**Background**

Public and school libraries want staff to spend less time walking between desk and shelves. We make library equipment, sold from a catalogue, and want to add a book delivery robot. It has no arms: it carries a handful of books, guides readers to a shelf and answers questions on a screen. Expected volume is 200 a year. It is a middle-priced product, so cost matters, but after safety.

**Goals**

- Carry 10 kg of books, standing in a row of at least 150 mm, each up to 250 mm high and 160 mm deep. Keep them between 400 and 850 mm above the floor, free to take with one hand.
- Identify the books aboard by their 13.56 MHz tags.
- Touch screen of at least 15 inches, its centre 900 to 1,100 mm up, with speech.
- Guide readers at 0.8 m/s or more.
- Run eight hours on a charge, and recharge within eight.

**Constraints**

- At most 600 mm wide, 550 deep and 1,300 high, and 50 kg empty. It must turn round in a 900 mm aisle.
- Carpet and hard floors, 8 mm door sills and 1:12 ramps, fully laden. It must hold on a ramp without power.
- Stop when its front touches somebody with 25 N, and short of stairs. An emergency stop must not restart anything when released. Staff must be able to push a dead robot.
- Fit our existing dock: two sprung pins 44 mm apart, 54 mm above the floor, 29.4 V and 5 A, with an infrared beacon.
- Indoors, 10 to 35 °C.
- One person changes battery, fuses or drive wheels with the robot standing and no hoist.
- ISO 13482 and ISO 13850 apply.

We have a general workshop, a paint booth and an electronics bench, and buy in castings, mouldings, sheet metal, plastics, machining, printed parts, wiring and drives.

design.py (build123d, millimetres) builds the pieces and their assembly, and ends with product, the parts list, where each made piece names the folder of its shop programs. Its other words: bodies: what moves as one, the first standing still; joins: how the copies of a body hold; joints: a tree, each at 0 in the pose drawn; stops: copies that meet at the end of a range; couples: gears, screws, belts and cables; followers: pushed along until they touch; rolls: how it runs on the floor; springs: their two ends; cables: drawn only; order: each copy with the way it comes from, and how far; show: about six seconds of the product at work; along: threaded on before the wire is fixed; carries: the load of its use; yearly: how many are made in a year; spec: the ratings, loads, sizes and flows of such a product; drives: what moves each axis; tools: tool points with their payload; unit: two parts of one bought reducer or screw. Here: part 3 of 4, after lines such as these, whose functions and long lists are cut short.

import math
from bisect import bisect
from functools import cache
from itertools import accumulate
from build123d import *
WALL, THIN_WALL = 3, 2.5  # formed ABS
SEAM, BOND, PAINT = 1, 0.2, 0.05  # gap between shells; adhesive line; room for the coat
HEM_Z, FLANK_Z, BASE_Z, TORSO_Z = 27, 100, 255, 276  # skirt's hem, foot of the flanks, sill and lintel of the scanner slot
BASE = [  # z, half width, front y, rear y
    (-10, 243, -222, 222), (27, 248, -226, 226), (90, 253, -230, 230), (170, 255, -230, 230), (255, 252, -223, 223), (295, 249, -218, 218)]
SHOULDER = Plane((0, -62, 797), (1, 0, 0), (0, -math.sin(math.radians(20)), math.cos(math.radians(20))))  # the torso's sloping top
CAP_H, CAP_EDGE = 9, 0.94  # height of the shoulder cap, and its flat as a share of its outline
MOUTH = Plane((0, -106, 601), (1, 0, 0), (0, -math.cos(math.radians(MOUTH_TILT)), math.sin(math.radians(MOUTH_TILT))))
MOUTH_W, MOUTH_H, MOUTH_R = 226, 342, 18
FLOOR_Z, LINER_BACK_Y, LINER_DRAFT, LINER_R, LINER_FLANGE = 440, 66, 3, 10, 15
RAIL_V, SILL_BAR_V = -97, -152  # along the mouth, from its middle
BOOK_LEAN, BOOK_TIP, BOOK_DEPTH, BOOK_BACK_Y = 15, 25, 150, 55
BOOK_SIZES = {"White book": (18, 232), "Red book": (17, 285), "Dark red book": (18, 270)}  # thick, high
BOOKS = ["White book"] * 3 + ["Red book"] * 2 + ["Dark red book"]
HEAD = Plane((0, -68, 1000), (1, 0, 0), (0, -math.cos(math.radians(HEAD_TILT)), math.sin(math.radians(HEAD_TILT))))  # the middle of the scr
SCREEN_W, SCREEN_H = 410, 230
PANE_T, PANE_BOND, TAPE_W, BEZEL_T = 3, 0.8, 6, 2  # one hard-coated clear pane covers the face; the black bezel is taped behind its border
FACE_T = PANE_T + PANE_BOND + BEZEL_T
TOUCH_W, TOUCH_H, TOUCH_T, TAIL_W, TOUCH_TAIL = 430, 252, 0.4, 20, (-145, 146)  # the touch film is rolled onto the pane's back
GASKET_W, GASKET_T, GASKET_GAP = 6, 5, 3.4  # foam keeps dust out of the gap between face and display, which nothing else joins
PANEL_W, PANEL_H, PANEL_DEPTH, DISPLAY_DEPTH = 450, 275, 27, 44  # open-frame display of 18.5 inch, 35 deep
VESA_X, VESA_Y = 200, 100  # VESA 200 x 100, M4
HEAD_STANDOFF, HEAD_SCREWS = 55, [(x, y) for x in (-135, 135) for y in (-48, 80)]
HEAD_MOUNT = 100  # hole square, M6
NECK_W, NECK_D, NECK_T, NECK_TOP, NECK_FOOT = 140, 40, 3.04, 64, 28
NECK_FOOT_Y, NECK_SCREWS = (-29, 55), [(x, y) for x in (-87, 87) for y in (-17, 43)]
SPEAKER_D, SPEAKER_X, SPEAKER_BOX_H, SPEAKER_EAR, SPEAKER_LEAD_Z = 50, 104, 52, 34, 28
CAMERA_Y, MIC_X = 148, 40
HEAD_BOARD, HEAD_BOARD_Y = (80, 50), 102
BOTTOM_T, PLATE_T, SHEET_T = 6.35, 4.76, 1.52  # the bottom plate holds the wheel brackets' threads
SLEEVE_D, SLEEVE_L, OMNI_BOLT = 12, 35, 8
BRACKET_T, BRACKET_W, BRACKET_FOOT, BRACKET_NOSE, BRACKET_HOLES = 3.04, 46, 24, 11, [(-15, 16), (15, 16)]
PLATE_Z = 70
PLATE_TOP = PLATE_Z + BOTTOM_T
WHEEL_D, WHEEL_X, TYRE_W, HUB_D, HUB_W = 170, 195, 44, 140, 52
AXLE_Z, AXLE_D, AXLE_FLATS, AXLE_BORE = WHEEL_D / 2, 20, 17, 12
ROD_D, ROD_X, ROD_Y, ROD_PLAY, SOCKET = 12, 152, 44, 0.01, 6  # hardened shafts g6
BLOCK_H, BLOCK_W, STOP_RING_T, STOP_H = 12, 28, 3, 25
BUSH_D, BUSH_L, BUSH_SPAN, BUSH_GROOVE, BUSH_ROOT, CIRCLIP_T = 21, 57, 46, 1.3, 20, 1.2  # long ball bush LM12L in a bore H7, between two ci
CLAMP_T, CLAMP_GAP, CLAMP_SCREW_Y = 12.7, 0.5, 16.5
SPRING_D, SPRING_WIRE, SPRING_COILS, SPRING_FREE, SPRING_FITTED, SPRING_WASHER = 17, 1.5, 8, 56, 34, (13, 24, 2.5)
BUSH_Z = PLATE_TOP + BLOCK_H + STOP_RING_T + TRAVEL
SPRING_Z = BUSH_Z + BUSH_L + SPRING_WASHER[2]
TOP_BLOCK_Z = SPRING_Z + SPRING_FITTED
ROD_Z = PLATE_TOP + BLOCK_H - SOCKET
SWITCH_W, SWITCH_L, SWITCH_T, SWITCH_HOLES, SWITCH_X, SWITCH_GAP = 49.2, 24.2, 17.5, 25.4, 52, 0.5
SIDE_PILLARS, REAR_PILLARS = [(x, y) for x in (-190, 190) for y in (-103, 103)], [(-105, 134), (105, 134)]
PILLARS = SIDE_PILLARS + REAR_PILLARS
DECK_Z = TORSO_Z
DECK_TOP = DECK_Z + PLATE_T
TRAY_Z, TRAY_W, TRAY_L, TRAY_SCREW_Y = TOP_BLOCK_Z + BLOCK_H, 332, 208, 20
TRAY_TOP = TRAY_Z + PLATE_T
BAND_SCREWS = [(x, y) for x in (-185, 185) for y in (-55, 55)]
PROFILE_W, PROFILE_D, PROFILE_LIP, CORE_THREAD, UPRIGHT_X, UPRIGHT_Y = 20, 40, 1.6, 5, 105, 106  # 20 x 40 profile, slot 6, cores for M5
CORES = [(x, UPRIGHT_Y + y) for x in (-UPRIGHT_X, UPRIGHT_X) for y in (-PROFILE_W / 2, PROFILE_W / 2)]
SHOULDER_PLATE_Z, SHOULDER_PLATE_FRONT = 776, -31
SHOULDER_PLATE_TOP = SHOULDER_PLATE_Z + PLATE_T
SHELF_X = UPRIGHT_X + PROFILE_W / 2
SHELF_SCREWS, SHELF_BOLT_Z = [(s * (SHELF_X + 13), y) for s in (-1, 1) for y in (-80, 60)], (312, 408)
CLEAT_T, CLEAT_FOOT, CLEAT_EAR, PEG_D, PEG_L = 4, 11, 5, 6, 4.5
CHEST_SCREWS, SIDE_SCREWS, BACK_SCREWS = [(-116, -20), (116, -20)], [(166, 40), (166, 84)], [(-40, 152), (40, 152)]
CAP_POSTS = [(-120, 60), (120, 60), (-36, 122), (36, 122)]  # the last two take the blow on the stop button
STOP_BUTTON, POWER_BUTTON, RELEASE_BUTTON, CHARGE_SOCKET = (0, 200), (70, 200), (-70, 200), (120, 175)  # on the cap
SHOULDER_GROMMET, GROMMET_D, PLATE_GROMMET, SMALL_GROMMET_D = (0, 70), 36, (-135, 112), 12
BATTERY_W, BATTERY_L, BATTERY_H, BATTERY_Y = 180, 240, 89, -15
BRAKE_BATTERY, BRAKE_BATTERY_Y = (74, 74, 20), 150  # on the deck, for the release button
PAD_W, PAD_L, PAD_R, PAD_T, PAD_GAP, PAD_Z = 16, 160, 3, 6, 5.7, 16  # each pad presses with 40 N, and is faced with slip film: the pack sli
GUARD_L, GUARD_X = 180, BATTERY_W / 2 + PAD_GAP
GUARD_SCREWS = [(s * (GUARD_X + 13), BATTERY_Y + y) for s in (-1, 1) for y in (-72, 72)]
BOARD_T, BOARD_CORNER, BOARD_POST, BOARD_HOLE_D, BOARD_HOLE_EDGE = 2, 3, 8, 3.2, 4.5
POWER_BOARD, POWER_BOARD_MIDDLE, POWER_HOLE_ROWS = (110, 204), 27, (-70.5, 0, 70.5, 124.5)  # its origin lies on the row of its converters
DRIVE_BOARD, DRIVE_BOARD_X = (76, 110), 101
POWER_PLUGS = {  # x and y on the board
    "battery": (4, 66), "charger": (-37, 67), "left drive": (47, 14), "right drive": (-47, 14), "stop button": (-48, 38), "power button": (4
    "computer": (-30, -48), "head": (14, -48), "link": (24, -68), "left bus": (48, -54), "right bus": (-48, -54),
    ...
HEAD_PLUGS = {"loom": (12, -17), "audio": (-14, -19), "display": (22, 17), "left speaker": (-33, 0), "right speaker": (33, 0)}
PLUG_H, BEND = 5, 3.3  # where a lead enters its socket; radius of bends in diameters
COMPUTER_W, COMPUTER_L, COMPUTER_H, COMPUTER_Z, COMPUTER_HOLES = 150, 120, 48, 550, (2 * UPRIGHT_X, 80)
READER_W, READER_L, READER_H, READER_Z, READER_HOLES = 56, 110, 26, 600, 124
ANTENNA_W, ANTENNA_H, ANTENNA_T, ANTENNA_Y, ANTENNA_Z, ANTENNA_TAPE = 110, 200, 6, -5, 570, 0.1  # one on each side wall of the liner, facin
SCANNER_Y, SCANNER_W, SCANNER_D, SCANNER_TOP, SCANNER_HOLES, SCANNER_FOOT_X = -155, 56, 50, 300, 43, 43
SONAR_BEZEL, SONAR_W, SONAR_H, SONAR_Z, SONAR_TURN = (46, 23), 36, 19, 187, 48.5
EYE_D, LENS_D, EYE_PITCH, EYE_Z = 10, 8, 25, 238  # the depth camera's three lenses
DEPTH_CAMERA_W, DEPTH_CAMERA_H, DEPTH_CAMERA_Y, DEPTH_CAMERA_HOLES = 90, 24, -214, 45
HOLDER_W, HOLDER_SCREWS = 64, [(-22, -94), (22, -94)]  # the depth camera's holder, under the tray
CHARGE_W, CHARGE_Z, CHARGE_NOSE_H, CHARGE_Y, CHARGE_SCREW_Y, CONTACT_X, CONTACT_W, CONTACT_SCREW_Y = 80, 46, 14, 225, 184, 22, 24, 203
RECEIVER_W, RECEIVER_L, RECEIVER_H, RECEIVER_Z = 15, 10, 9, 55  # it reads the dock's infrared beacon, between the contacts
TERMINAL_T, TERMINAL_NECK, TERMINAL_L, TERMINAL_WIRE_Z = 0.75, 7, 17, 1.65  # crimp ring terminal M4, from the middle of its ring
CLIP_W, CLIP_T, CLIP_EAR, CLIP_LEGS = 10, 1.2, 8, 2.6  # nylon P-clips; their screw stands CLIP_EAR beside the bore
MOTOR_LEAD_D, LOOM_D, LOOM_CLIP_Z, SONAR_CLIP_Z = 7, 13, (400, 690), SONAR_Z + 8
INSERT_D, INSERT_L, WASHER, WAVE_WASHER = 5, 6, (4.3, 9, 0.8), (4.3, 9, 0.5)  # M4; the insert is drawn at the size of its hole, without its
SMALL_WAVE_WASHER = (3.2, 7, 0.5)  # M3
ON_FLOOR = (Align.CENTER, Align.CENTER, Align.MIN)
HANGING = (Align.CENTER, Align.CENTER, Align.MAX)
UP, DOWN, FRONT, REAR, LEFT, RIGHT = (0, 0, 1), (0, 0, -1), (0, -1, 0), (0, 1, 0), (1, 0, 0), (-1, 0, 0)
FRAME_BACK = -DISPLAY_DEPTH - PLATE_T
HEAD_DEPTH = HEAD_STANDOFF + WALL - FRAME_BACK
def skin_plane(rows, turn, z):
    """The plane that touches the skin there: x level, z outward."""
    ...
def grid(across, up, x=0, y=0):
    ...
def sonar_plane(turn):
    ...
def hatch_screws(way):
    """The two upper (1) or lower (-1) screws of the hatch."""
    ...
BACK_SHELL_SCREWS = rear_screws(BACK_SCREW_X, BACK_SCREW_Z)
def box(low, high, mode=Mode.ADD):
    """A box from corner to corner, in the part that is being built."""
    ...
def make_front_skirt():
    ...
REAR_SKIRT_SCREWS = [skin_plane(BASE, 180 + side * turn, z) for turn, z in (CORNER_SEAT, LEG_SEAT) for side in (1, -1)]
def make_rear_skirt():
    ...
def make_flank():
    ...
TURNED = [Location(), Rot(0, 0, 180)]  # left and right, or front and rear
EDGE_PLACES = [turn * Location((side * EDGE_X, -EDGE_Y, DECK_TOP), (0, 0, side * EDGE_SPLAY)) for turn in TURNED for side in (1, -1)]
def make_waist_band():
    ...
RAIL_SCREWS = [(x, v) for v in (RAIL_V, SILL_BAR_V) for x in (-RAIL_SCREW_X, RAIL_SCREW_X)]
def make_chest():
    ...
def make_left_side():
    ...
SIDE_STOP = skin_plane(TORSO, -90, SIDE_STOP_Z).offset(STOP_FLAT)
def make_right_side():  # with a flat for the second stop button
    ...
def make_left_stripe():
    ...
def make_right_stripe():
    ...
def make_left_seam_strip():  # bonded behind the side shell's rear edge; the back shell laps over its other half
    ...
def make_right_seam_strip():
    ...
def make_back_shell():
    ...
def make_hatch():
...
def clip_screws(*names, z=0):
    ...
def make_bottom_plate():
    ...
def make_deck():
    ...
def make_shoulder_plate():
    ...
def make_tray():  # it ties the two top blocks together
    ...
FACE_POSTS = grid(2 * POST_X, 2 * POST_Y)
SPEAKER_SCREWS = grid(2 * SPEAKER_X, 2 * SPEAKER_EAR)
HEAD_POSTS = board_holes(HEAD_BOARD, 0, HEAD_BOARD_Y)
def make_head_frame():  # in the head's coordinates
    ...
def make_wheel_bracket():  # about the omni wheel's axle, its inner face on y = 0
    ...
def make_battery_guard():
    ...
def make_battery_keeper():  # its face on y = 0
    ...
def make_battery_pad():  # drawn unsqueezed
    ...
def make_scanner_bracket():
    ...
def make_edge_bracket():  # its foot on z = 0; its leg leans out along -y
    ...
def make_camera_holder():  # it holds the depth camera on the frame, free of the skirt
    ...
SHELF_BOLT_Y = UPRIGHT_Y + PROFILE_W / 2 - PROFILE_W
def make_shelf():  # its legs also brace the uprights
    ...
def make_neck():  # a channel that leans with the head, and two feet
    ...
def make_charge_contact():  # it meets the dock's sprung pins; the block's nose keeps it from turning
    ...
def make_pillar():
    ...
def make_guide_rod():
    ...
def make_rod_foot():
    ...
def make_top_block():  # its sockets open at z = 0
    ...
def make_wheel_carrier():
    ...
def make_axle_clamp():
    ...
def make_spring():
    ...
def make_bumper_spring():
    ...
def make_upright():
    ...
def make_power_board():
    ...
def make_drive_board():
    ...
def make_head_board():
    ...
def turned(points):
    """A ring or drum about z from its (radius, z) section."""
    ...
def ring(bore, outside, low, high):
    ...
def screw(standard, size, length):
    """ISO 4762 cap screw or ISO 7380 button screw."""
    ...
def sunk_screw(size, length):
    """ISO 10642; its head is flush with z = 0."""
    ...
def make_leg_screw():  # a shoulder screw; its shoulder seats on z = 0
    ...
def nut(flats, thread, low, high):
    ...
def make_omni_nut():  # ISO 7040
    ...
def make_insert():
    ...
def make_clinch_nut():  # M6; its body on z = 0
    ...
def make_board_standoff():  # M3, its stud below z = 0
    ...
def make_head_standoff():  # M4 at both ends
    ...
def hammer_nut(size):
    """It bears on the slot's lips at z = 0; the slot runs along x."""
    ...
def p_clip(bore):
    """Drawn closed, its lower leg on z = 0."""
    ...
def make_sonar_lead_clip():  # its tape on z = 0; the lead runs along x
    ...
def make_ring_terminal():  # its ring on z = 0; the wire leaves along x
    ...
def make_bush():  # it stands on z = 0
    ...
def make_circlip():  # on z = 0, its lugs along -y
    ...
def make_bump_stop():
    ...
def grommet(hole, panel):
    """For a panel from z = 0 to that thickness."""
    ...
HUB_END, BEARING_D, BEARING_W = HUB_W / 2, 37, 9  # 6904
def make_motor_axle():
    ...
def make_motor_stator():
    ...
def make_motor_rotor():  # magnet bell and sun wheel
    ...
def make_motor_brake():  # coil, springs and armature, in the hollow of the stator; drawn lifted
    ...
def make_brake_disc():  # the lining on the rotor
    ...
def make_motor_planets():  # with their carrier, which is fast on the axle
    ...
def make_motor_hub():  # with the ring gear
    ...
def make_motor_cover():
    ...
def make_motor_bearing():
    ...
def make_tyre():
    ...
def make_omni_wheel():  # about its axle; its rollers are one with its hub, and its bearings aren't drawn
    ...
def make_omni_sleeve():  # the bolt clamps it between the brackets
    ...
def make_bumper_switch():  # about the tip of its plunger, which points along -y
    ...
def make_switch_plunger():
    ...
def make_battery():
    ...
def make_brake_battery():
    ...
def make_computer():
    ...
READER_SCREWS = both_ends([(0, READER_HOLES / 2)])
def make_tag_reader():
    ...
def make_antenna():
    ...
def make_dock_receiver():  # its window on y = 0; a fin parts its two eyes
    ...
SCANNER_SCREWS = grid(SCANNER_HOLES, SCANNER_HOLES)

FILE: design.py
def make_scanner():  # it hangs upside down from z = 0
    with BuildPart() as scanner:
        with BuildSketch():
            RectangleRounded(SCANNER_W, SCANNER_W, 5)
        extrude(amount=DECK_TOP + 1 - SCANNER_TOP)
        Cylinder(SCANNER_D / 2, SCANNER_TOP - BASE_Z - 2, align=HANGING)
        fillet(scanner.edges().group_by(Axis.Z)[0], 2)
        with Locations(*SCANNER_SCREWS):
            Hole(1.5, 6)
    return scanner.part


def make_sonar():  # its bezel on z = 0; two spring barbs catch behind the shell, with a step for each wall up to 5
    with BuildPart() as sonar:
        with BuildSketch():
            RectangleRounded(*SONAR_BEZEL, 9)
        extrude(amount=1.2)
        with BuildSketch():
            RectangleRounded(SONAR_W, SONAR_H, 7)
        extrude(amount=-16)
        with BuildSketch(Plane.YZ):
            half = SONAR_H / 2
            for step, ramp in ((0, 1), (1, 1), (2, 4.7)):
                catch = -WALL - 0.3 - step
                Polygon((-half - 0.8, catch), (-half, catch - ramp), (half, catch - ramp), (half + 0.8, catch), align=None)
        extrude(amount=4, both=True)
    return sonar.part


def make_depth_camera():  # its back on z = 0, looking along -z
    with BuildPart() as camera:
        with BuildSketch():
            RectangleRounded(DEPTH_CAMERA_W, DEPTH_CAMERA_H, 8)
        extrude(amount=-DEPTH_CAMERA_H)
        with GridLocations(EYE_PITCH, 0, 3, 1):
            Cylinder(LENS_D / 2, DEPTH_CAMERA_H + 8, align=HANGING)
        with Locations(*DEPTH_CAMERA_SCREWS):
            Hole(1.5, 6)
    return camera.part


def make_edge_sensor():  # its back on z = 0, looking along -z
    with BuildPart() as sensor:
        Box(22, 13, 11, align=HANGING)
        with GridLocations(10, 0, 2, 1):
            Cylinder(3.5, 13, align=HANGING)
        with Locations(*EDGE_SENSOR_SCREWS):
            Hole(1.5, 6)
    return sensor.part


def make_touch_film():  # in the head's coordinates; its tail goes through the bezel to its controller
    x, y = TOUCH_TAIL
    with BuildPart() as film:
        with BuildSketch(Plane.XY.offset(-PANE_T)):
            RectangleRounded(TOUCH_W, TOUCH_H, 3)
        extrude(amount=-TOUCH_T)
        box((x - TAIL_W / 2, TOUCH_H / 2, -PANE_T - TOUCH_T), (x + TAIL_W / 2, y, -PANE_T))
        box((x - TAIL_W / 2, y - TOUCH_T, -FACE_T - BOND), (x + TAIL_W / 2, y, -PANE_T))
    return film.part


def make_pane_tape():  # in the head's coordinates; it is laid round the touch film, and leaves a gap for the tail
    width, height = TOUCH_W + SEAM, TOUCH_H + SEAM
    with BuildPart() as tape:
        with BuildSketch(Plane.XY.offset(-PANE_T)):
            RectangleRounded(width + 2 * TAPE_W, height + 2 * TAPE_W, 4 + TAPE_W)
            RectangleRounded(width, height, 4, mode=Mode.SUBTRACT)
            with Locations((TOUCH_TAIL[0], height / 2)):
                Rectangle(TAIL_W + SEAM, 4 * TAPE_W, mode=Mode.SUBTRACT)
        extrude(amount=-PANE_BOND)
    return tape.part


def make_touch_controller():  # taped behind the bezel
    with BuildPart() as controller:
        Box(50, 12, 4, align=HANGING)
    return controller.part


def make_face_gasket():  # in the head's coordinates; drawn unsqueezed
    width, height = SCREEN_W + 3 * SEAM, SCREEN_H + 3 * SEAM
    with BuildPart() as gasket:
        with BuildSketch(Plane.XY.offset(-FACE_T)):
            Rectangle(width + 2 * GASKET_W, height + 2 * GASKET_W)
            Rectangle(width, height, mode=Mode.SUBTRACT)
        extrude(amount=-GASKET_T)
    return gasket.part


def make_display():  # in the head's coordinates
    front = Plane.XY.offset(-FACE_T - GASKET_GAP)
    with BuildPart() as display:
        with BuildSketch(front):
            RectangleRounded(PANEL_W, PANEL_H, 2)
        extrude(amount=FACE_T + GASKET_GAP - PANEL_DEPTH)
        with BuildSketch(front):
            Rectangle(SCREEN_W + SEAM, SCREEN_H + SEAM)
        extrude(amount=-1, mode=Mode.SUBTRACT)  # the lit glass lies behind the frame's lip
        with BuildSketch(Plane.XY.offset(-PANEL_DEPTH)):
            RectangleRounded(VESA_X + 50, VESA_Y + 50, 8)
        extrude(amount=PANEL_DEPTH + 6 - DISPLAY_DEPTH)
        with Locations(*under(-DISPLAY_DEPTH, grid(VESA_X, VESA_Y))):
            Cylinder(6, 7, align=HANGING)
            Hole(2, 8)
    return display.part


def make_camera_bar():  # taped behind the face
    with BuildPart() as camera:
        Box(2 * MIC_X + 20, 14, 6, align=HANGING)
        Cylinder(2.7, BEZEL_T, align=ON_FLOOR)
    return camera.part


def make_speaker():  # its rim on z = 0
    r = SPEAKER_D / 2
    return turned([(0, -18), (12, -18), (12, -9), (r - 2.5, 0), (r, 0), (r, 2.5), (r - 3, 2.5), (6, -5), (0, -3)])


def make_stop_button_body():  # its collar on z = 0; 22 mm panel hole
    return turned([(0, -13), (11, -13), (11, 0), (14.75, 0), (14.75, 11), (9.15, 11), (9.15, 5), (0, 5)])


def make_stop_button_head():
    with BuildPart() as head:
        add(turned([(0, 10.2), (9, 10.2), (9, 20), (20, 20), (20, 39), (0, 39)]))
        fillet(head.edges().filter_by(GeomType.CIRCLE).group_by(Axis.Z)[-1], 9.5)
    return head.part


def make_stop_button_nut():  # as for a panel of 2
    with BuildPart() as nut:
        add(ring(22, 29, -8, -2))
        with PolarLocations(14.5, 12):
            Cylinder(1.45, 20, mode=Mode.SUBTRACT)
    return nut.part


def make_stop_button_contacts():
    with BuildPart() as contacts:
        with BuildSketch(Plane.XY.offset(-13)):
            RectangleRounded(29.5, 29.5, 2)
        extrude(amount=-6)
        with Locations((-5, 0, -19), (5, 0, -19)):
            Box(9.7, 38, 28, align=HANGING)
        with Locations(*over(-39, grid(10, 38))):
            Box(4.5, 12, 4.5, mode=Mode.SUBTRACT)  # the wires go in here
        with Locations(*over(-47, grid(10, 28))):
            Cylinder(3.25, 3, mode=Mode.SUBTRACT)  # sunk terminal screws
    return contacts.part


def make_push_button():  # 19 mm panel hole; its plunger is one with its body
    return turned([(0, -30), (8, -30), (8, -14), (9.5, -14), (9.5, 0), (11, 0), (10, 2), (7.5, 2), (7.5, 1.5), (0, 1.5)])


def make_push_button_nut():  # under the cap
    return nut(22, 19, -WALL - 3, -WALL)


def make_charge_socket():  # GX16, its flange under z = 0; shell, insert and pins are one
    with BuildPart() as socket:
        add(turned([(0, -7.5), (8, -7.5), (8, -2.5), (9.5, -2.5), (9.5, 0), (8, 0), (8, 11.1), (7.6, 11.5), (6.6, 11.5), (6.6, 1), (0, 1)]))
        with Locations((-3.8, 0, -12), (3.8, 0, -12)):
            Cylinder(1, 21.5, align=ON_FLOOR)
    return socket.part


def make_socket_cap():  # pushed over the socket's thread
    return turned([(7.8, 6), (9.5, 6), (9.5, 11.5), (11, 11.5), (11, 13.5), (0, 13.5), (0, 11.5), (7.8, 11.5)])


def book(name):
    """It stands on z = 0 with its left cover on x = 0 and its fore edge on y = 0."""
    thick, high = BOOK_SIZES[name]
    with BuildPart() as part:
        Box(thick, BOOK_DEPTH, high, align=(Align.MIN, Align.MAX, Align.MIN))
        fillet(part.edges().filter_by(Axis.Z).group_by(Axis.Y)[0], 4)
    return part.part


# ================================================================ where the copies go
def on(place, points, z=0, down=False):
    """Places on a plane or location; down turns their z round."""
    place = place.location if isinstance(place, Plane) else place
    return [place * at for at in (under if down else over)(z, points)]


def book_places(name):
    """The books lean on the liner's side and on each other."""
    lean, places = math.radians(BOOK_LEAN), []
    high = BOOK_SIZES[BOOKS[0]][1]
    behind = -MOUTH.to_local_coords(Vector(0, BOOK_BACK_Y, FLOOR_Z + high * math.cos(lean))).Z
    x = behind * math.tan(math.radians(LINER_DRAFT)) - MOUTH_W / 2 - 0.5 + high * math.sin(lean)
    for each in BOOKS:
        places += [Location((x, BOOK_BACK_Y, FLOOR_Z), (0, -BOOK_LEAN, 0))] * (each == name)
        x += BOOK_SIZES[each][0] / math.cos(lean)
    return places


def antenna_place(side):
    """On the outside of the liner's left (1) or right (-1) wall."""
    draft, behind = math.radians(LINER_DRAFT), -MOUTH.to_local_coords(Vector(0, ANTENNA_Y, ANTENNA_Z)).Z
    outward = Vector(side * math.cos(draft), 0, 0) - MOUTH.z_dir * math.sin(draft)
    return Plane((side * (MOUTH_W / 2 + 0.5 + THIN_WALL - behind * math.tan(draft)), ANTENNA_Y, ANTENNA_Z), Vector(UP).cross(outward), outward).offset(ANTENNA_TAPE).location


CARRIERS = [turn * Pos(ROD_X, 0, AXLE_Z) for turn in TURNED]
WHEELS = [turn * Plane((WHEEL_X, 0, AXLE_Z), (0, 1, 0), (1, 0, 0)).location for turn in TURNED]
FLANK_SEATS = [at * FLANK_POST_SEAT for at in FLANK_POSTS]
BOARD_Z = TRAY_TOP + BOARD_POST
POWER_BOARD_PLACE = Pos(0, -POWER_BOARD_MIDDLE, BOARD_Z)
DRIVE_BOARDS = [Location((s * DRIVE_BOARD_X, 0, BOARD_Z), (0, 0, 180)) for s in (1, -1)]
HEAD_BOARD_PLACE = HEAD.location * Location((0, HEAD_BOARD_Y, FRAME_BACK - BOARD_POST), (0, 180, 0))
SPEAKER_BOXES = [HEAD.location * Location((s * SPEAKER_X, 0, FRAME_BACK), (0, 180, 0)) for s in (1, -1)]
ANTENNAS = [antenna_place(side) for side in (1, -1)]
COMPUTER = Plane((0, UPRIGHT_Y + PROFILE_D / 2, COMPUTER_Z), RIGHT, REAR)
READER = Plane((SHELF_X, SHELF_BOLT_Y, READER_Z), REAR, LEFT)
CASE_SCREWS = [*on(COMPUTER, grid(*COMPUTER_HOLES)), *on(READER, READER_SCREWS)]
EDGE_SEATS = [at * EDGE_SEAT.location for at in EDGE_PLACES]
SHELF_BOLTS = [Plane((s * SHELF_X, SHELF_BOLT_Y, z), (0, 1, 0), (s, 0, 0)).location for s in (-1, 1) for z in SHELF_BOLT_Z]
SONAR_TURNS = [0, SONAR_TURN, 180 - SONAR_TURN, 180 + SONAR_TURN, -SONAR_TURN, 180]
HATCH_PLACES = [plane.location for way in (1, -1) for plane in hatch_screws(way)]
TERMINALS = [Plane((*at, CHARGE_Z - SHEET_T), FRONT, DOWN).location for at in CONTACT_SCREWS]
SONAR_CLIPS = [skin_plane(BASE, turn, SONAR_CLIP_Z).location * Location((0, 0, -WALL - BOND), (180, 0, 0)) for turn in (90, -90)]
CLEAT_SCREWS = CHEST_SCREWS + both_sides(SIDE_SCREWS) + BACK_SCREWS
POSTS = ["Cap post-1", "Cap post-2", "Button post-1", "Button post-2"]
CAP_TOP = SHOULDER.offset(CAP_H)
STOP_PLACE, POWER_PLACE, RELEASE_PLACE = on(CAP_TOP, [STOP_BUTTON, POWER_BUTTON, RELEASE_BUTTON])
SOCKET_PLACE, = on(CAP_TOP, [CHARGE_SOCKET], -WALL)
STOP_PLACES = [STOP_PLACE, SIDE_STOP.location]

SCREWS = {  # standard, size, length, places
    "Omni bolt": ("ISO4762", OMNI_BOLT, 55, [at * Pos(0, 0, SLEEVE_L / 2 + BRACKET_T) for at in OMNI_WHEELS]),

    "Wheel bracket screw": ("ISO4762", 5, 8, under(PLATE_Z - BRACKET_T, WHEEL_BRACKET_SCREWS)),
    "Axle screw": ("ISO4762", 6, 25, [p for at in CARRIERS for p in on(at, [(0, -CLAMP_SCREW_Y), (0, CLAMP_SCREW_Y)], -AXLE_FLATS / 2 - CLAMP_T, True)]),
    "Lower rod screw": ("ISO4762", 6, 20, under(PLATE_Z, RODS)),
    "Upper rod screw": ("ISO10642", 6, 16, over(TRAY_Z, RODS)),
    "Tray screw": ("ISO4762", 6, 12, over(TRAY_TOP, TRAY_SCREWS)),
    "Pillar screw": ("ISO4762", 6, 16, under(PLATE_Z, SIDE_PILLARS)),
    "Rear pillar screw": ("ISO10642", 6, 16, under(PLATE_Z, REAR_PILLARS)),
    "Charge block screw": ("ISO10642", 4, 12, over(PLATE_TOP, CHARGE_SCREWS)),
    "Deck screw": ("ISO4762", 6, 16, over(DECK_TOP, PILLARS)),
    "Upright screw": ("ISO4762", CORE_THREAD, 16, under(DECK_Z, CORES)),
    "Shoulder screw": ("ISO4762", CORE_THREAD, 16, over(SHOULDER_PLATE_TOP, CORES)),
    "Neck screw": ("ISO4762", 6, 12, over(SHOULDER_PLATE_TOP + NECK_T, NECK_SCREWS)),
    "Head screw": ("ISO4762", 6, 12, on(HEAD, grid(HEAD_MOUNT, HEAD_MOUNT), FRAME_BACK - NECK_T, True)),
    "Guard screw": ("ISO7380", 5, 8, over(PLATE_TOP + SHEET_T, GUARD_SCREWS)),
    "Keeper screw": ("ISO7380", 5, 8, over(PLATE_TOP + SHEET_T, KEEPER_SCREWS)),
    "Shelf foot screw": ("ISO7380", 4, 6, over(DECK_TOP + SHEET_T, SHELF_SCREWS)),
    "Shelf side screw": ("ISO7380", 5, 6, [at * Pos(0, 0, SHEET_T) for at in SHELF_BOLTS]),
    "Post screw": ("ISO4762", 4, 12, under(PLATE_Z, POST_SCREWS)),
    "Flank screw": ("ISO7380", 4, 10, [at * Pos(0, 0, CLEAT_EAR) for at in FLANK_SEATS]),
    "Switch screw": ("ISO7380", 4, 25, over(PLATE_TOP + SWITCH_T + WAVE_WASHER[2], SWITCH_SCREWS)),
    "Rear skirt screw": ("ISO7380", 4, 8, [at.offset(PAINT).location for at in REAR_SKIRT_SCREWS]),
    "Cleat screw": ("ISO4762", 4, 10, over(SHOULDER_PLATE_TOP + CLEAT_EAR + WASHER[2], CLEAT_SCREWS)),
    "Cap post screw": ("ISO4762", 4, 10, under(SHOULDER_PLATE_Z, CAP_POSTS)),
    "Display screw": ("ISO4762", 4, 10, on(HEAD, grid(VESA_X, VESA_Y), FRAME_BACK, True)),
    "Standoff screw": ("ISO4762", 4, 10, on(HEAD, HEAD_SCREWS, -DISPLAY_DEPTH)),
    "Face screw": ("ISO4762", 4, 10, on(HEAD, FACE_POSTS, FRAME_BACK, True)),
    "Speaker screw": ("ISO4762", 4, 10, on(HEAD, SPEAKER_SCREWS, FRAME_BACK - CLEAT_EAR - WASHER[2], True)),
    "Band screw": ("ISO7380", 4, 8, under(DECK_Z - THIN_WALL - WAVE_WASHER[2], BAND_SCREWS)),
    "Case screw": ("ISO7380", 5, 6, [at * Pos(0, 0, 2) for at in CASE_SCREWS]),
    "Bracket screw": ("ISO7380", 4, 6, over(DECK_TOP + SHEET_T, SCANNER_FEET + EDGE_SCREWS)),
    "Holder screw": ("ISO7380", 4, 6, under(TRAY_Z - SHEET_T, HOLDER_SCREWS)),
    "Clip screw": ("ISO7380", 4, 8, clip_screws(*CLIPS, z=CLIP_LEGS + WASHER[2])),
    "Contact screw": ("ISO7380", 4, 8, [at * Pos(0, 0, TERMINAL_T + WAVE_WASHER[2]) for at in TERMINALS]),
    "Hatch screw": ("ISO7380", 4, 8, [at * Pos(0, 0, PAINT) for at in HATCH_PLACES]),
    "Back screw": ("ISO7380", 4, 8, [at.offset(PAINT).location for at in BACK_SHELL_SCREWS]),
    "Cap screw": ("ISO7380", 4, 8, on(CAP_TOP, CAP_SCREWS)),
    "Head shell screw": ("ISO7380", 4, 8, on(HEAD, HEAD_SCREWS, -HEAD_DEPTH, True)),
    "Rail screw": ("ISO7380", 3, 10, on(MOUTH, RAIL_SCREWS, -WALL - THIN_WALL, True)),
    "Board screw": ("ISO4762", 3, 6, over(BOARD_Z + BOARD_T, TRAY_POSTS)),
    "Head board screw": ("ISO4762", 3, 6, on(HEAD, HEAD_POSTS, FRAME_BACK - BOARD_POST - BOARD_T, True)),
    "Edge sensor screw": ("ISO4762", 3, 6, [p for at in EDGE_SEATS for p in on(at, EDGE_SENSOR_SCREWS, SHEET_T)]),
    "Scanner screw": ("ISO4762", 3, 6, on(Pos(0, SCANNER_Y, SCANNER_TOP), SCANNER_SCREWS, SHEET_T + SMALL_WAVE_WASHER[2])),
    "Camera screw": ("ISO4762", 3, 6, on(DEPTH_CAMERA, DEPTH_CAMERA_SCREWS, SHEET_T)),
}
LOCKED = [f"{name} screw" for name in (  # metal on metal, where it shakes
    "Wheel bracket", "Axle", "Lower rod", "Upper rod", "Tray", "Pillar", "Rear pillar", "Deck", "Upright", "Shoulder", "Neck", "Head", "Guard", "Keeper", "Shelf foot", "Shelf side",
    "Bracket", "Holder", "Display", "Standoff", "Leg")]
BASE_POSTS = [*(f"{side} corner post-{k}" for side in ("Left", "Right") for k in (1, 2)), *(f"Flank post-{k}" for k in (1, 2, 3, 4))]
FLANK_CLEATS = ["Left flank cleat-1", "Right flank cleat-1"]
SIDE_SEATS = {  # the seats of the screws that go in level
    **{host: [at.offset(-WALL - PAINT).location] for host, at in zip(BASE_POSTS[1:4:2] + FLANK_CLEATS[::-1], REAR_SKIRT_SCREWS)},
    **{host: [at] for host, at in zip(BASE_POSTS[4:], FLANK_SEATS)}}
INSERTS = {  # the copy that takes them, and their places
    **{name: under(PLATE_TOP, POST_SCREWS[2 * k:2 * k + 2]) + SIDE_SEATS.get(name, []) for k, name in enumerate(BASE_POSTS)},
    **{name: [at, *SIDE_SEATS[name]] for name, at in zip(FLANK_CLEATS, LEG_SCREWS)},
    "Charge block-1": over(PLATE_Z, CHARGE_SCREWS) + under(CHARGE_Z, CONTACT_SCREWS),
    **{host: [at.offset(-WALL - PAINT).location for at in planes]  # a little proud, so that the cover bears on the brass
       for host, planes in (("Upper hatch lug-1", hatch_screws(1)), ("Lower hatch lug-1", hatch_screws(-1)), ("Back cleat-1", BACK_SHELL_SCREWS))},
    **{post: under(SHOULDER_PLATE_TOP, [foot]) + on(CAP_TOP, [top], -WALL) for post, foot, top in zip(POSTS, CAP_POSTS, CAP_SCREWS)},
    **{f"Face post-{k + 1}": on(HEAD, [at], -DISPLAY_DEPTH, True) for k, at in enumerate(FACE_POSTS)},
}
PLACES = {
    **{name: entry[-1] for name, entry in (SCREWS | CLIPS).items()},
    "Insert": [at for places in INSERTS.values() for at in places],
    **{name: [p for at in CARRIERS for p in on(at, ROD_ENDS, z - AXLE_Z)] for name, z in (
        ("Rod foot", PLATE_TOP), ("Guide rod", ROD_Z), ("Stop ring", PLATE_TOP + BLOCK_H), ("Guide bush", BUSH_Z), ("Spring washer", BUSH_Z + BUSH_L), ("Spring", SPRING_Z))},
    "Circlip": [at * Location((0, y, BUSH_Z + BUSH_L / 2 - AXLE_Z), (0, flip, 180 * (y > 0))) * Pos(0, 0, BUSH_SPAN / 2 - (BUSH_GROOVE + CIRCLIP_T) / 2)
                for at in CARRIERS for _, y in ROD_ENDS for flip in (0, 180)],
    "Top block": under(TOP_BLOCK_Z, [(ROD_X, 0), (-ROD_X, 0)]),
    "Battery pad": [*under(PLATE_TOP + BATTERY_H + PAD_GAP, both_sides([(BATTERY_W / 3, BATTERY_Y)])),
                    *(Location((s * GUARD_X, BATTERY_Y, PLATE_TOP + z), (0, -90 * s, 0)) for s in (-1, 1) for z in (PAD_Z, BATTERY_H - PAD_Z))],
    "Pillar": over(PLATE_TOP, PILLARS),
    "Omni nut": [p for at in OMNI_WHEELS for p in on(at, [(0, 0)], -SLEEVE_L / 2 - BRACKET_T, True)],
    "Leg screw": LEG_SCREWS,
    "Switch washer": over(PLATE_TOP + SWITCH_T, SWITCH_SCREWS),
    "Band washer": under(DECK_Z - THIN_WALL, BAND_SCREWS),
    "Contact washer": [at * Pos(0, 0, TERMINAL_T) for at in TERMINALS],
    "Cleat washer": over(SHOULDER_PLATE_TOP + CLEAT_EAR, CLEAT_SCREWS),
    "Speaker washer": on(HEAD, SPEAKER_SCREWS, FRAME_BACK - CLEAT_EAR, True),
    "Scanner washer": on(Pos(0, SCANNER_Y, SCANNER_TOP), SCANNER_SCREWS, SHEET_T),  # thread lock would crack its case
    "Clip washer": clip_screws(*CLIPS, z=CLIP_LEGS),
    "Clinch nut": under(SHOULDER_PLATE_Z, NECK_SCREWS) + on(HEAD, grid(HEAD_MOUNT, HEAD_MOUNT), -DISPLAY_DEPTH),
    "Clip nut": [at * Rot(0, 0, 90) for at in clip_screws("Loom clip", z=-PROFILE_LIP)],
    "Hammer nut": [at * Location((0, 0, -PROFILE_LIP), (0, 0, 90)) for at in SHELF_BOLTS + CASE_SCREWS],
    "Board standoff": over(TRAY_TOP, TRAY_POSTS) + on(HEAD, HEAD_POSTS, FRAME_BACK, True),
    "Head standoff": on(HEAD, HEAD_SCREWS, FRAME_BACK, True),
    "Sonar": [sonar_plane(turn).location for turn in SONAR_TURNS],
}


def copies(places, part):
    return [at * part for at in places]


def screws(name):
    standard, size, length, places = SCREWS[name]
    return copies(places, sunk_screw(size, length) if standard == "ISO10642" else screw(standard, size, length))


def washers(name, size):
    return copies(PLACES[name], ring(*size[:2], 0, size[2]))


def clips(name):
    return copies(CLIPS[name][1], p_clip(CLIPS[name][0]))


if __name__ == "__main__":
    assembly = Compound(children=[
        Location() * make_bottom_plate(),  # Bottom plate-1
        *copies(WHEEL_BRACKETS, make_wheel_bracket()),  # Wheel bracket
        *copies(OMNI_WHEELS, make_omni_sleeve()),  # Omni sleeve
        *copies(OMNI_WHEELS, make_omni_wheel()),  # Omni wheel
        *copies(PLACES["Omni nut"], make_omni_nut()),  # Omni nut
        *copies(PLACES["Rod foot"], make_rod_foot()),  # Rod foot
        *copies(PLACES["Guide rod"], make_guide_rod()),  # Guide rod
        *copies(PLACES["Stop ring"], ring(ROD_D - 0.5, 22, 0, STOP_RING_T)),  # Stop ring
        *copies(PLACES["Spring"], make_spring()),  # Spring
        *copies(PLACES["Top block"], make_top_block()),  # Top block
        *copies(PLACES["Top block"], make_bump_stop()),  # Bump stop
        *copies(CARRIERS, make_wheel_carrier()),  # Wheel carrier
        *copies(PLACES["Guide bush"], make_bush()),  # Guide bush
        *copies(PLACES["Circlip"], make_circlip()),  # Circlip
        *washers("Spring washer", SPRING_WASHER),  # Spring washer
        *copies([at * Pos(0, 0, -AXLE_FLATS / 2) for at in CARRIERS], make_axle_clamp()),  # Axle clamp
        *copies(WHEELS, make_motor_axle()),  # Motor axle
        *copies(WHEELS, make_motor_stator()),  # Motor stator
        *copies(WHEELS, make_motor_rotor()),  # Motor rotor
        *copies(WHEELS, make_motor_brake()),  # Motor brake
        *copies(WHEELS, make_brake_disc()),  # Brake disc
        *copies(WHEELS, make_motor_planets()),  # Motor planets
        *copies(WHEELS, make_motor_hub()),  # Motor hub
        *copies(WHEELS, make_motor_cover()),  # Motor cover
        *copies([at * Pos(0, 0, s * (HUB_END - BEARING_W / 2)) for at in WHEELS for s in (-1, 1)], make_motor_bearing()),  # Motor bearing
        *copies(WHEELS, make_tyre()),  # Tyre
        Pos(*PLATE_GROMMET, PLATE_Z) * grommet(SMALL_GROMMET_D, BOTTOM_T),  # Small grommet-1
        *clips("Dock lead clip"),  # Dock lead clip
        Location() * make_charge_block(),  # Charge block-1
        Pos(0, CHARGE_Y, RECEIVER_Z) * make_dock_receiver(),  # Dock receiver-1
        *copies([Pos(x, 0, 0) for x, _ in CONTACT_SCREWS], make_charge_contact()),  # Charge contact
        *copies(TERMINALS, make_ring_terminal()),  # Ring terminal
        *washers("Contact washer", WAVE_WASHER),  # Contact washer
        Pos(0, BATTERY_Y, PLATE_TOP) * make_battery(),  # Battery-1
        Location() * make_battery_guard(),  # Battery guard-1
        *copies(PLACES["Battery pad"], make_battery_pad()),  # Battery pad
        *copies(KEEPERS, make_battery_keeper()),  # Battery keeper
        Location() * make_tray(),  # Tray-1
        *copies(PLACES["Board standoff"], make_board_standoff()),  # Board standoff
        POWER_BOARD_PLACE * make_power_board(),  # Power board-1
        *copies(DRIVE_BOARDS, make_drive_board()),  # Drive board
        *clips("Motor lead clip"),  # Motor lead clip
        *clips("Feedback lead clip"),  # Feedback lead clip
        *copies(PLACES["Pillar"], make_pillar()),  # Pillar
        Location() * make_deck(),  # Deck-1
        Pos(0, BRAKE_BATTERY_Y, DECK_TOP) * make_brake_battery(),  # Brake battery-1
        Location() * make_waist_band(),  # Waist band-1
        *washers("Band washer", WAVE_WASHER),  # Band washer
        Pos(*SHOULDER_GROMMET, SHOULDER_PLATE_Z) * grommet(GROMMET_D, PLATE_T),  # Grommet-1
        *copies(EDGE_PLACES, make_edge_bracket()),  # Edge bracket
        *copies(EDGE_SEATS, make_edge_sensor()),  # Edge sensor
        Pos(0, SCANNER_Y, SCANNER_TOP) * make_scanner(),  # Laser scanner-1
        Location() * make_scanner_bracket(),  # Scanner bracket-1
        *washers("Scanner washer", SMALL_WAVE_WASHER),  # Scanner washer
        COMPUTER.location * make_computer(),  # Computer-1
        READER.location * make_tag_reader(),  # Tag reader-1
        *copies(over(DECK_TOP, both_sides([(UPRIGHT_X, UPRIGHT_Y)])), make_upright()),  # Upright
        *copies(PLACES["Hammer nut"], hammer_nut(5)),  # Hammer nut
        *copies(PLACES["Clip nut"], hammer_nut(4)),  # Clip nut
        *clips("Loom clip"),  # Loom clip
        *washers("Clip washer", WASHER),  # Clip washer
        Location() * make_shelf(),  # Shelf-1
        *copies(ANTENNAS, make_antenna()),  # Tag antenna
        Location() * make_shoulder_plate(),  # Shoulder plate-1
        *copies(PLACES["Clinch nut"], make_clinch_nut()),  # Clinch nut
        *copies(over(SHOULDER_PLATE_TOP, CAP_POSTS[:2]), make_cap_post()),  # Cap post
        *copies(over(SHOULDER_PLATE_TOP, CAP_POSTS[2:]), make_button_post()),  # Button post
        Location() * make_neck(),  # Neck-1
        Location() * make_front_skirt(),  # Front skirt-1
        Location() * make_rear_skirt(),  # Rear skirt-1
        *copies(TURNED, make_flank()),  # Flank
        Location() * make_skirt_cleat(),  # Skirt cleat-1
        Location() * make_left_leg_cleat(),  # Left leg cleat-1
        Location() * make_right_leg_cleat(),  # Right leg cleat-1
        RETURN_SEAT.location * make_bumper_spring(),  # Bumper spring-1
        *copies(SWITCHES, make_bumper_switch()),  # Bumper switch
        *copies(SWITCHES, make_switch_plunger()),  # Switch plunger
        *washers("Switch washer", WAVE_WASHER),  # Switch washer
        Location() * make_left_flank_cleat(),  # Left flank cleat-1
        Location() * make_right_flank_cleat(),  # Right flank cleat-1
        *copies(FLANK_POSTS, make_flank_post()),  # Flank post
        *copies(CORNER_PLACES, make_left_corner_post()),  # Left corner post
        *copies(CORNER_PLACES, make_right_corner_post()),  # Right corner post
        *copies(PLACES["Sonar"], make_sonar()),  # Sonar
        *copies(SONAR_CLIPS, make_sonar_lead_clip()),  # Sonar lead clip
        Location() * make_camera_holder(),  # Camera holder-1
        DEPTH_CAMERA.location * make_depth_camera(),  # Depth camera-1
        Location() * make_chest(),  # Chest-1
        Location() * make_chest_foot(),  # Chest foot-1
        Location() * make_chest_cleat(),  # Chest cleat-1
        Location() * make_liner(),  # Liner-1
        MOUTH.location * Pos(0, RAIL_V) * make_rail(),  # Rail-1
        MOUTH.location * Pos(0, SILL_BAR_V) * make_sill_bar(),  # Sill bar-1
        Location() * make_left_side(),  # Left side-1
        Location() * make_left_stripe(),  # Left stripe-1
        Location() * make_left_seam_strip(),  # Left seam strip-1
        Location() * make_left_side_foot(),  # Left side foot-1
        Location() * make_left_side_cleat(),  # Left side cleat-1
        Location() * make_right_side(),  # Right side-1
        Location() * make_right_stripe(),  # Right stripe-1
        Location() * make_right_seam_strip(),  # Right seam strip-1
        Location() * make_right_side_foot(),  # Right side foot-1
        Location() * make_right_side_cleat(),  # Right side cleat-1
        Location() * make_back_shell(),  # Back shell-1
        Location() * make_back_foot(),  # Back foot-1
        Location() * make_back_cleat(),  # Back cleat-1
        *washers("Cleat washer", WASHER),  # Cleat washer
        Location() * make_upper_hatch_lug(),  # Upper hatch lug-1
        Location() * make_lower_hatch_lug(),  # Lower hatch lug-1
        Location() * make_hatch(),  # Hatch-1
        SHOULDER.location * make_shoulder_cap(),  # Shoulder cap-1
        HEAD.location * make_neck_collar(),  # Neck collar-1
        *copies(STOP_PLACES, make_stop_button_body()),  # Stop button body
        *copies(STOP_PLACES, make_stop_button_head()),  # Stop button head
        *copies([at * Pos(0, 0, 2 - WALL) for at in STOP_PLACES], make_stop_button_nut()),  # Stop button nut
        *copies(STOP_PLACES, make_stop_button_contacts()),  # Stop button contacts
        POWER_PLACE * make_push_button(),  # Power button-1
        POWER_PLACE * make_push_button_nut(),  # Power button nut-1
        RELEASE_PLACE * make_push_button(),  # Release button-1
        RELEASE_PLACE * make_push_button_nut(),  # Release button nut-1
        SOCKET_PLACE * make_charge_socket(),  # Charge socket-1
        SOCKET_PLACE * nut(18, 16, WALL, WALL + 2),  # Charge socket nut-1
        SOCKET_PLACE * make_socket_cap(),  # Socket cap-1
        HEAD.location * make_head_frame(),  # Head frame-1
        HEAD.location * make_display(),  # Display-1
        HEAD.location * make_face_bezel(),  # Face bezel-1
        HEAD.location * make_face_pane(),  # Face pane-1
        HEAD.location * make_touch_film(),  # Touch film-1
        HEAD.location * make_pane_tape(),  # Pane tape-1
        HEAD.location * Pos(*TOUCH_TAIL, -FACE_T - BOND) * make_touch_controller(),  # Touch controller-1
        HEAD.location * make_face_gasket(),  # Face gasket-1
        *copies(on(HEAD, FACE_POSTS, -FACE_T - BOND), make_face_post()),  # Face post
        HEAD.location * Pos(0, CAMERA_Y, -FACE_T - BOND) * make_camera_bar(),  # Camera bar-1
        HEAD_BOARD_PLACE * make_head_board(),  # Head board-1
        *copies(SPEAKER_BOXES, make_speaker_box()),  # Speaker box
        *washers("Speaker washer", WASHER),  # Speaker washer
        *copies([at * Pos(0, 0, SPEAKER_BOX_H - 3) for at in SPEAKER_BOXES], make_speaker()),  # Speaker
        *copies(PLACES["Head standoff"], make_head_standoff()),  # Head standoff
        HEAD.location * make_head_shell(),  # Head shell-1
        *copies(book_places("White book"), book("White book")),  # White book
        *copies(book_places("Red book"), book("Red book")),  # Red book
        *copies(book_places("Dark red book"), book("Dark red book")),  # Dark red book
        *copies(PLACES["Insert"], make_insert()),  # Insert
        *screws("Charge block screw"),  # Charge block screw
        *screws("Omni bolt"),  # Omni bolt
        *screws("Wheel bracket screw"),  # Wheel bracket screw, thread lock
        *screws("Axle screw"),  # Axle screw, thread lock
        *screws("Lower rod screw"),  # Lower rod screw, thread lock
        *screws("Upper rod screw"),  # Upper rod screw, thread lock
        *screws("Tray screw"),  # Tray screw, thread lock
        *screws("Pillar screw"),  # Pillar screw, thread lock
        *screws("Rear pillar screw"),  # Rear pillar screw, thread lock
        *screws("Deck screw"),  # Deck screw, thread lock
        *screws("Upright screw"),  # Upright screw, thread lock
        *screws("Shoulder screw"),  # Shoulder screw, thread lock
        *screws("Neck screw"),  # Neck screw, thread lock
        *screws("Head screw"),  # Head screw, thread lock
        *screws("Guard screw"),  # Guard screw, thread lock
        *screws("Keeper screw"),  # Keeper screw, thread lock
        *screws("Shelf foot screw"),  # Shelf foot screw, thread lock
        *screws("Shelf side screw"),  # Shelf side screw, thread lock
        *screws("Post screw"),  # Post screw
        *screws("Flank screw"),  # Flank screw
        *screws("Switch screw"),  # Switch screw
        *copies(LEG_SCREWS, make_leg_screw()),  # Leg screw, thread lock
        *screws("Rear skirt screw"),  # Rear skirt screw
        *screws("Cleat screw"),  # Cleat screw
        *screws("Cap post screw"),  # Cap post screw
        *screws("Display screw"),  # Display screw, thread lock
        *screws("Standoff screw"),  # Standoff screw, thread lock
        *screws("Face screw"),  # Face screw
        *screws("Speaker screw"),  # Speaker screw
        *screws("Band screw"),  # Band screw
        *screws("Case screw"),  # Case screw
        *screws("Bracket screw"),  # Bracket screw, thread lock
        *screws("Holder screw"),  # Holder screw, thread lock
        *screws("Clip screw"),  # Clip screw
        *screws("Contact screw"),  # Contact screw
        *screws("Hatch screw"),  # Hatch screw
        *screws("Back screw"),  # Back screw
        *screws("Cap screw"),  # Cap screw
        *screws("Head shell screw"),  # Head shell screw
        *screws("Rail screw"),  # Rail screw
        *screws("Board screw"),  # Board screw
        *screws("Head board screw"),  # Head board screw
        *screws("Edge sensor screw"),  # Edge sensor screw
        *screws("Scanner screw"),  # Scanner screw
        *screws("Camera screw"),  # Camera screw
    ])


# ================================================================ the product
def label(name):
    return f"{name}, thread lock" if name in LOCKED else name


def named(name, *numbers):
    """Copies of a piece by their numbers; all of them if none is given."""
    return [f"{label(name)}-{k}" for k in numbers or range(1, len(PLACES[name]) + 1)]


def place_of(copy):
    name, _, number = copy.rpartition("-")
    return PLACES[name.partition(",")[0]][int(number) - 1]


def axis_of(place):
    return [round(v, 4) + 0 for v in Plane(place).z_dir]


def put(what, way=(0, 0, 1), travel=60, **more):
    return {"put": [what] if isinstance(what, str) else what, "from": list(way), "travel": travel, **more}


def fit(names, travel=25):
    """Steps that bring each copy in along its own axis."""
    names = named(names) if isinstance(names, str) else names
    ways = {tuple(axis_of(place_of(copy))): None for copy in names}
    return [put([copy for copy in names if tuple(axis_of(place_of(copy))) == way], way, travel) for way in ways]


def group(name, first, *steps):
    flat = [{"put": [first]}, *(s for step in steps for s in (step if isinstance(step, list) else [step]))]
    return {"group": name, "steps": flat}


def shelve(copy):
    """A book slides in over the rail, tipped forward, and is stood up on its front corner."""
    name, _, number = copy.rpartition("-")
    place = book_places(name)[int(number) - 1]
    axis = LEFT if copy == BOOK_COPIES[0] else Plane(place).x_dir
    return put(copy, Vector(0, 0, 1).rotate(Axis.X, BOOK_TIP), 400, turn={"at": list((place * Pos(0, -BOOK_DEPTH)).position), "axis": list(axis), "angle": BOOK_TIP})


INSERT_HOSTS = [host for host, places in INSERTS.items() for _ in places]


def clip_on(name):
    """Steps that fit the clips of a kind, with their washers and screws."""
    numbers = [k for k, kind in enumerate((kind for kind, (_, places) in CLIPS.items() for _ in places), 1) if kind == name]
    return [*fit(name), *fit(named("Clip washer", *numbers)), *fit(named("Clip screw", *numbers))]


def with_inserts(host):
    return group(host, host, fit([copy for copy, owner in zip(named("Insert"), INSERT_HOSTS) if owner == host], 12))


SIDES = [("left", 1, LEFT), ("right", 2, RIGHT)]

OMNI_NAMES = ["front left", "rear left", "rear right", "front right"]
HEAD_FRONT, HEAD_BACK = tuple(HEAD.z_dir), tuple(-HEAD.z_dir)
BOOK_COPIES = [f"{name}-{BOOKS[:k + 1].count(name)}" for k, name in enumerate(BOOKS)]


def motor_parts(k):
    """What stands still, the rotor, and the wheel."""
    groups = (("Motor axle", "Motor stator", "Motor brake", "Motor planets"), ("Motor rotor", "Brake disc"), ("Motor hub", "Motor cover", "Tyre"))
    fixed, rotor, wheel = ([f"{name}-{k}" for name in names] for names in groups)
    return fixed, rotor, wheel + named("Motor bearing", 2 * k - 1, 2 * k)


# Cleats, feet and posts go on the frame first. Each shell is then set against them on shims in its seams and bonded where it belongs,
# so the frame is the jig and the adhesive takes up what the shell is out; afterwards the shell comes off with its cleats.
# Skirt, flanks and face are listed as they go on after that, and as they come off in service.
def assembly_order():  # the leads are laid and plugged as their clips and units go on, but have no steps
    steps = [{"put": ["Bottom plate-1"]}, put(named("Pillar", 5, 6)), fit("Rear pillar screw")]
    for k, name in enumerate(OMNI_NAMES, 1):
        steps += [group(name, f"Wheel bracket-{2 * k - 1}", put([f"Omni sleeve-{k}", f"Omni wheel-{k}"], LEFT), put(f"Wheel bracket-{2 * k}", LEFT),
                        fit(named("Omni bolt", k), 60), fit(named("Omni nut", k))), put(f"@{name}", DOWN)]
    steps += [
        fit("Wheel bracket screw"), put("Small grommet-1"), clip_on("Dock lead clip"),
        with_inserts("Charge block-1"), put("@Charge block-1", DOWN), fit("Charge block screw"), put("Dock receiver-1", REAR), put(named("Charge contact", 1, 2), DOWN),
        put(named("Ring terminal", 1, 2), DOWN), fit("Contact washer"), fit("Contact screw"),
        group("guard", "Battery guard-1", put(named("Battery pad"), DOWN, 100)), put("@guard", travel=100), fit("Guard screw"),
        put(named("Rod foot")), put(named("Guide rod")), fit("Lower rod screw"), put(named("Stop ring"), travel=120)]
    for side, k, _ in SIDES:
        steps += [
            group(f"{side} carrier", f"Wheel carrier-{k}", fit(named("Guide bush", 2 * k - 1, 2 * k), 60), fit(named("Circlip", *range(4 * k - 3, 4 * k + 1)))),
            put(f"@{side} carrier", travel=200), put(named("Spring washer", 2 * k - 1, 2 * k)), put(named("Spring", 2 * k - 1, 2 * k)),
            group(f"{side} top block", f"Top block-{k}", put(f"Bump stop-{k}", DOWN)), put(f"@{side} top block")]
    steps += [
        fit("Upper rod screw"),  # the lower ones are drawn tight only now, with the carriers sliding freely
        *(put([f"Bumper switch-{k}", f"Switch plunger-{k}"]) for k in (1, 2)), fit("Switch washer"), fit("Switch screw"),
        group("camera", "Camera holder-1", put("Depth camera-1", FRONT), fit("Camera screw")),
        group("tray", "Tray-1", put("@camera", FRONT, 60), fit("Holder screw"), fit(named("Board standoff")[:len(TRAY_POSTS)]), put(["Power board-1", *named("Drive board", 1, 2)]), fit("Board screw")),
        put("@tray"), fit("Tray screw"), clip_on("Motor lead clip"), clip_on("Feedback lead clip"),
        put("Battery keeper-1"), fit(named("Keeper screw", 1, 2)), put("Battery-1", REAR, 360), put("Battery keeper-2", REAR), fit(named("Keeper screw", 3, 4)),
        *(step for name in BASE_POSTS for step in (with_inserts(name), put(f"@{name}"))), fit("Post screw"),
        put(named("Pillar", 1, 2, 3, 4)), fit("Pillar screw"),
        group("deck", "Deck-1", put("Waist band-1", DOWN), fit("Band washer"), fit("Band screw"), put(named("Upright", 1, 2)), fit("Upright screw")),
        put("@deck"), fit("Deck screw"),
        *(put(sum(motor_parts(k), []), way, 140) for _, k, way in SIDES), put(named("Axle clamp", 1, 2), DOWN), fit("Axle screw"),
        group("scanner", "Scanner bracket-1", put("Laser scanner-1", DOWN), fit("Scanner washer"), fit("Scanner screw")), put("@scanner")]
    for k, seat in enumerate(EDGE_SEATS, 1):
        steps += [group(f"edge {k}", f"Edge bracket-{k}", put(f"Edge sensor-{k}", -Plane(seat).z_dir), fit(named("Edge sensor screw", 2 * k - 1, 2 * k))), put(f"@edge {k}")]
    steps += [
        fit("Bracket screw"), put("Brake battery-1"), put(named("Hammer nut"), travel=500), put("Shelf-1", travel=520), fit("Shelf foot screw"), fit("Shelf side screw"),
        put(named("Clip nut"), travel=420), clip_on("Loom clip"), put("Computer-1", REAR), put("Tag reader-1", LEFT), fit("Case screw"), *map(with_inserts, POSTS),
        group("shoulder", "Shoulder plate-1", fit(named("Clinch nut")[:4]), *(put(f"@{post}") for post in POSTS), fit("Cap post screw"), put("Grommet-1")),
        put("@shoulder"), fit("Shoulder screw"), put(["Chest foot-1", "Left side foot-1", "Right side foot-1", "Back foot-1"], travel=20),
        with_inserts("Back cleat-1"), put("@Back cleat-1"), put(["Chest cleat-1", "Left side cleat-1", "Right side cleat-1"]), fit("Cleat washer"), fit("Cleat screw"), put("Neck-1"), fit("Neck screw")]
    out = SIDE_STOP.z_dir
    side_stop = [put(["Stop button body-2", "Stop button head-2"], out), put("Stop button nut-2", -out), put("Stop button contacts-2", -out)]
    for side, way, inward in (("Left", LEFT, RIGHT), ("Right", RIGHT, LEFT)):
        steps += [group(f"{side} side", f"{side} side-1", *(put(f"{side} {name}-1", inward, 100) for name in ("stripe", "seam strip")), side_stop if side == "Right" else []),
                  put(f"@{side} side", way, 320)]
    steps += [
        group("liner", "Liner-1", put("Tag antenna-1", LEFT), put("Tag antenna-2", RIGHT)),
        group("chest", "Chest-1", put("@liner", REAR, 220), put(["Rail-1", "Sill bar-1"], MOUTH.z_dir), fit("Rail screw")), put("@chest", FRONT, 320),
        group("cap", "Shoulder cap-1", put(["Stop button body-1", "Stop button head-1", "Power button-1", "Release button-1"], SHOULDER.z_dir),
              put(["Stop button nut-1", "Power button nut-1", "Release button nut-1", "Charge socket-1"], -SHOULDER.z_dir), put("Stop button contacts-1", -SHOULDER.z_dir),
              put("Charge socket nut-1", SHOULDER.z_dir), put("Socket cap-1", SHOULDER.z_dir)),
        put("@cap", HEAD.y_dir, 320), fit("Cap screw"), put("Neck collar-1", HEAD.y_dir, 320),  # the neck places the collar
        *(with_inserts(post) for post in named("Face post", 1, 2, 3, 4)), group("pane", "Face pane-1", put("Touch film-1", HEAD_BACK), put("Pane tape-1", HEAD_BACK)),
        group("face", "Face bezel-1", put("@pane", HEAD_FRONT), put(["Camera bar-1", "Touch controller-1", "Face gasket-1"], HEAD_BACK),
              *(put(f"@{post}", HEAD_BACK) for post in named("Face post", 1, 2, 3, 4))),
        group("head", "Head frame-1", fit(named("Clinch nut")[4:]), fit("Head standoff"), fit("Standoff screw"), put("Display-1", HEAD_FRONT), fit("Display screw"),
              put("@face", HEAD_FRONT), fit("Face screw"),  # the lit screen places the bezel
              fit(named("Board standoff")[len(TRAY_POSTS):]), put("Head board-1", HEAD_BACK), fit("Head board screw"),
              put(named("Speaker box", 1, 2), HEAD_BACK), fit("Speaker washer"), fit("Speaker screw"), put(named("Speaker", 1, 2), HEAD_BACK)),
        put("@head", HEAD_FRONT, 120), fit("Head screw"), put("Head shell-1", Vector(REAR).rotate(Axis.X, 35), 300), fit("Head shell screw"),
        with_inserts("Upper hatch lug-1"), with_inserts("Lower hatch lug-1"),
        group("hatch", "Hatch-1", put("@Upper hatch lug-1", FRONT), put("@Lower hatch lug-1", FRONT), fit("Hatch screw")),
        group("back", "Back shell-1", put("@hatch", FRONT, 100)), put("@back", REAR, 320), fit("Back screw")]  # the hatch places its lugs
    for (side, k, way), flank_cleat in zip(SIDES, FLANK_CLEATS):
        inward = [-v for v in way]
        steps += [with_inserts(flank_cleat), group(f"{side} flank", f"Flank-{k}", put(f"@{flank_cleat}", inward), put(f"Sonar lead clip-{k}", inward), fit(named("Sonar", 2 * k, 2 * k + 1))),
                  put(f"@{side} flank", way, 120)]
    steps += [fit("Flank screw"), put("Bumper spring-1", FRONT),
              group("front skirt", "Front skirt-1", put(["Skirt cleat-1", "Left leg cleat-1", "Right leg cleat-1"], REAR, 240), fit(["Sonar-1"])), put("@front skirt", FRONT, 280), fit("Leg screw"),
              group("rear skirt", "Rear skirt-1", fit(["Sonar-6"])), put("@rear skirt", REAR, 260), fit("Rear skirt screw"), *map(shelve, BOOK_COPIES)]
    return [s for step in steps for s in (step if isinstance(step, list) else [step])]


# ================================================================ cables
def laid(d, corners):
    """Points and directions along a cable that runs straight and rounds each corner."""
    corners = [Vector(p) for p in corners]
    ways = [(b - a).normalized() for a, b in zip(corners, corners[1:])]
    points = [(corners[0], ways[0])]
    for corner, before, after in zip(corners[1:], ways, ways[1:]):
        run = BEND * d * math.tan(math.radians(before.get_angle(after)) / 2)
        points += [(corner - before * run, before), (corner + after * run, after)]
    return [*points, (corners[-1], ways[-1])]


def cable(d, *corners, finish="black rubber", first=(), ends_on="chassis"):
    *run, end = laid(d, corners)
    through = [*first, *(("chassis", *point) for point in run), (ends_on, *end)]
    return {"d": d, "finish": finish, "through": [[body, [round(v, 2) for v in at], [round(v, 3) for v in way]] for body, at, way in through]}


def at_plug(place, xy, high, dx=0, dy=0):
    """A socket on a board, and the corner so high above the board at which its lead turns."""
    return [(place * Pos(xy[0] + dx, xy[1] + dy, z)).position for z in (BOARD_T + PLUG_H, high)]


def power_plug(name, high, dx=0, dy=0):
    return at_plug(POWER_BOARD_PLACE, POWER_PLUGS[name], high, dx, dy)


def head_plug(name, behind):
    """Its lead turns so far behind the head frame."""
    return at_plug(HEAD_BOARD_PLACE, HEAD_PLUGS[name], behind - BOARD_POST)


def in_head(*points):
    return [HEAD.from_local_coords(p) for p in points]


def behind_frame(behind, *points):
    return in_head(*((x, y, FRAME_BACK - behind) for x, y in points))


def in_clip(name, k, dx=0, dz=0):
    bore, places = CLIPS[name]
    return (places[k] * Pos(dx, 0, bore / 2 + CLIP_T + dz)).position


def up_the_upright(clips, d, turn):
    """Through those loom clips; turn is the lead's place in the bundle."""
    off = Vector((LOOM_D - d) / 2 - 0.05, 0).rotate(Axis.Z, turn)
    return [in_clip("Loom clip", k, off.X, off.Y) + Vector(0, 0, z) for k, z in ((clips[0], -30), (clips[-1], 25))]


def through_shoulder(x, row):
    """Up through the shoulder plate's grommet."""
    return [(x, SHOULDER_GROMMET[1] + 4.5 * row, z) for z in (763, 804)]


def up_the_neck(x, behind, row=-1):
    return [*through_shoulder(x, row), *behind_frame(behind, (x, -191))]


def sonar_lead(turn, side):
    return [sonar_plane(turn).from_local_coords((8 * side, 0, -z)) for z in (16, 32)]


def service_loop(top, turn, side):
    """From top down to the bottom plate and up again to a sonar: enough lead to stand its shell beside the robot and unplug it."""
    plug, corner = sonar_lead(turn, side)
    return [top, (*top[:2], PLATE_TOP + 24), (corner.X, corner.Y, PLATE_TOP + 24), corner, plug]


def dock_lead(d, start, turn, plug, finish="black rubber"):
    """From the charge block through its clip, clear of omni wheel and battery, and up through the bottom plate."""
    off = Vector(1.6, 0).rotate(Axis.Z, turn)
    held, x, low = in_clip("Dock lead clip", 0, off.X, off.Y), PLATE_GROMMET[0] - off.Y, PLATE_Z - 13 - off.Y
    corners = [held + Vector(35, 0), held - Vector(12, 0), (x + 28, held.Y, low), (x, held.Y, low), (x, held.Y, plug[1].Z)]
    return cable(d, *start, *corners, *plug[::-1], finish=finish)
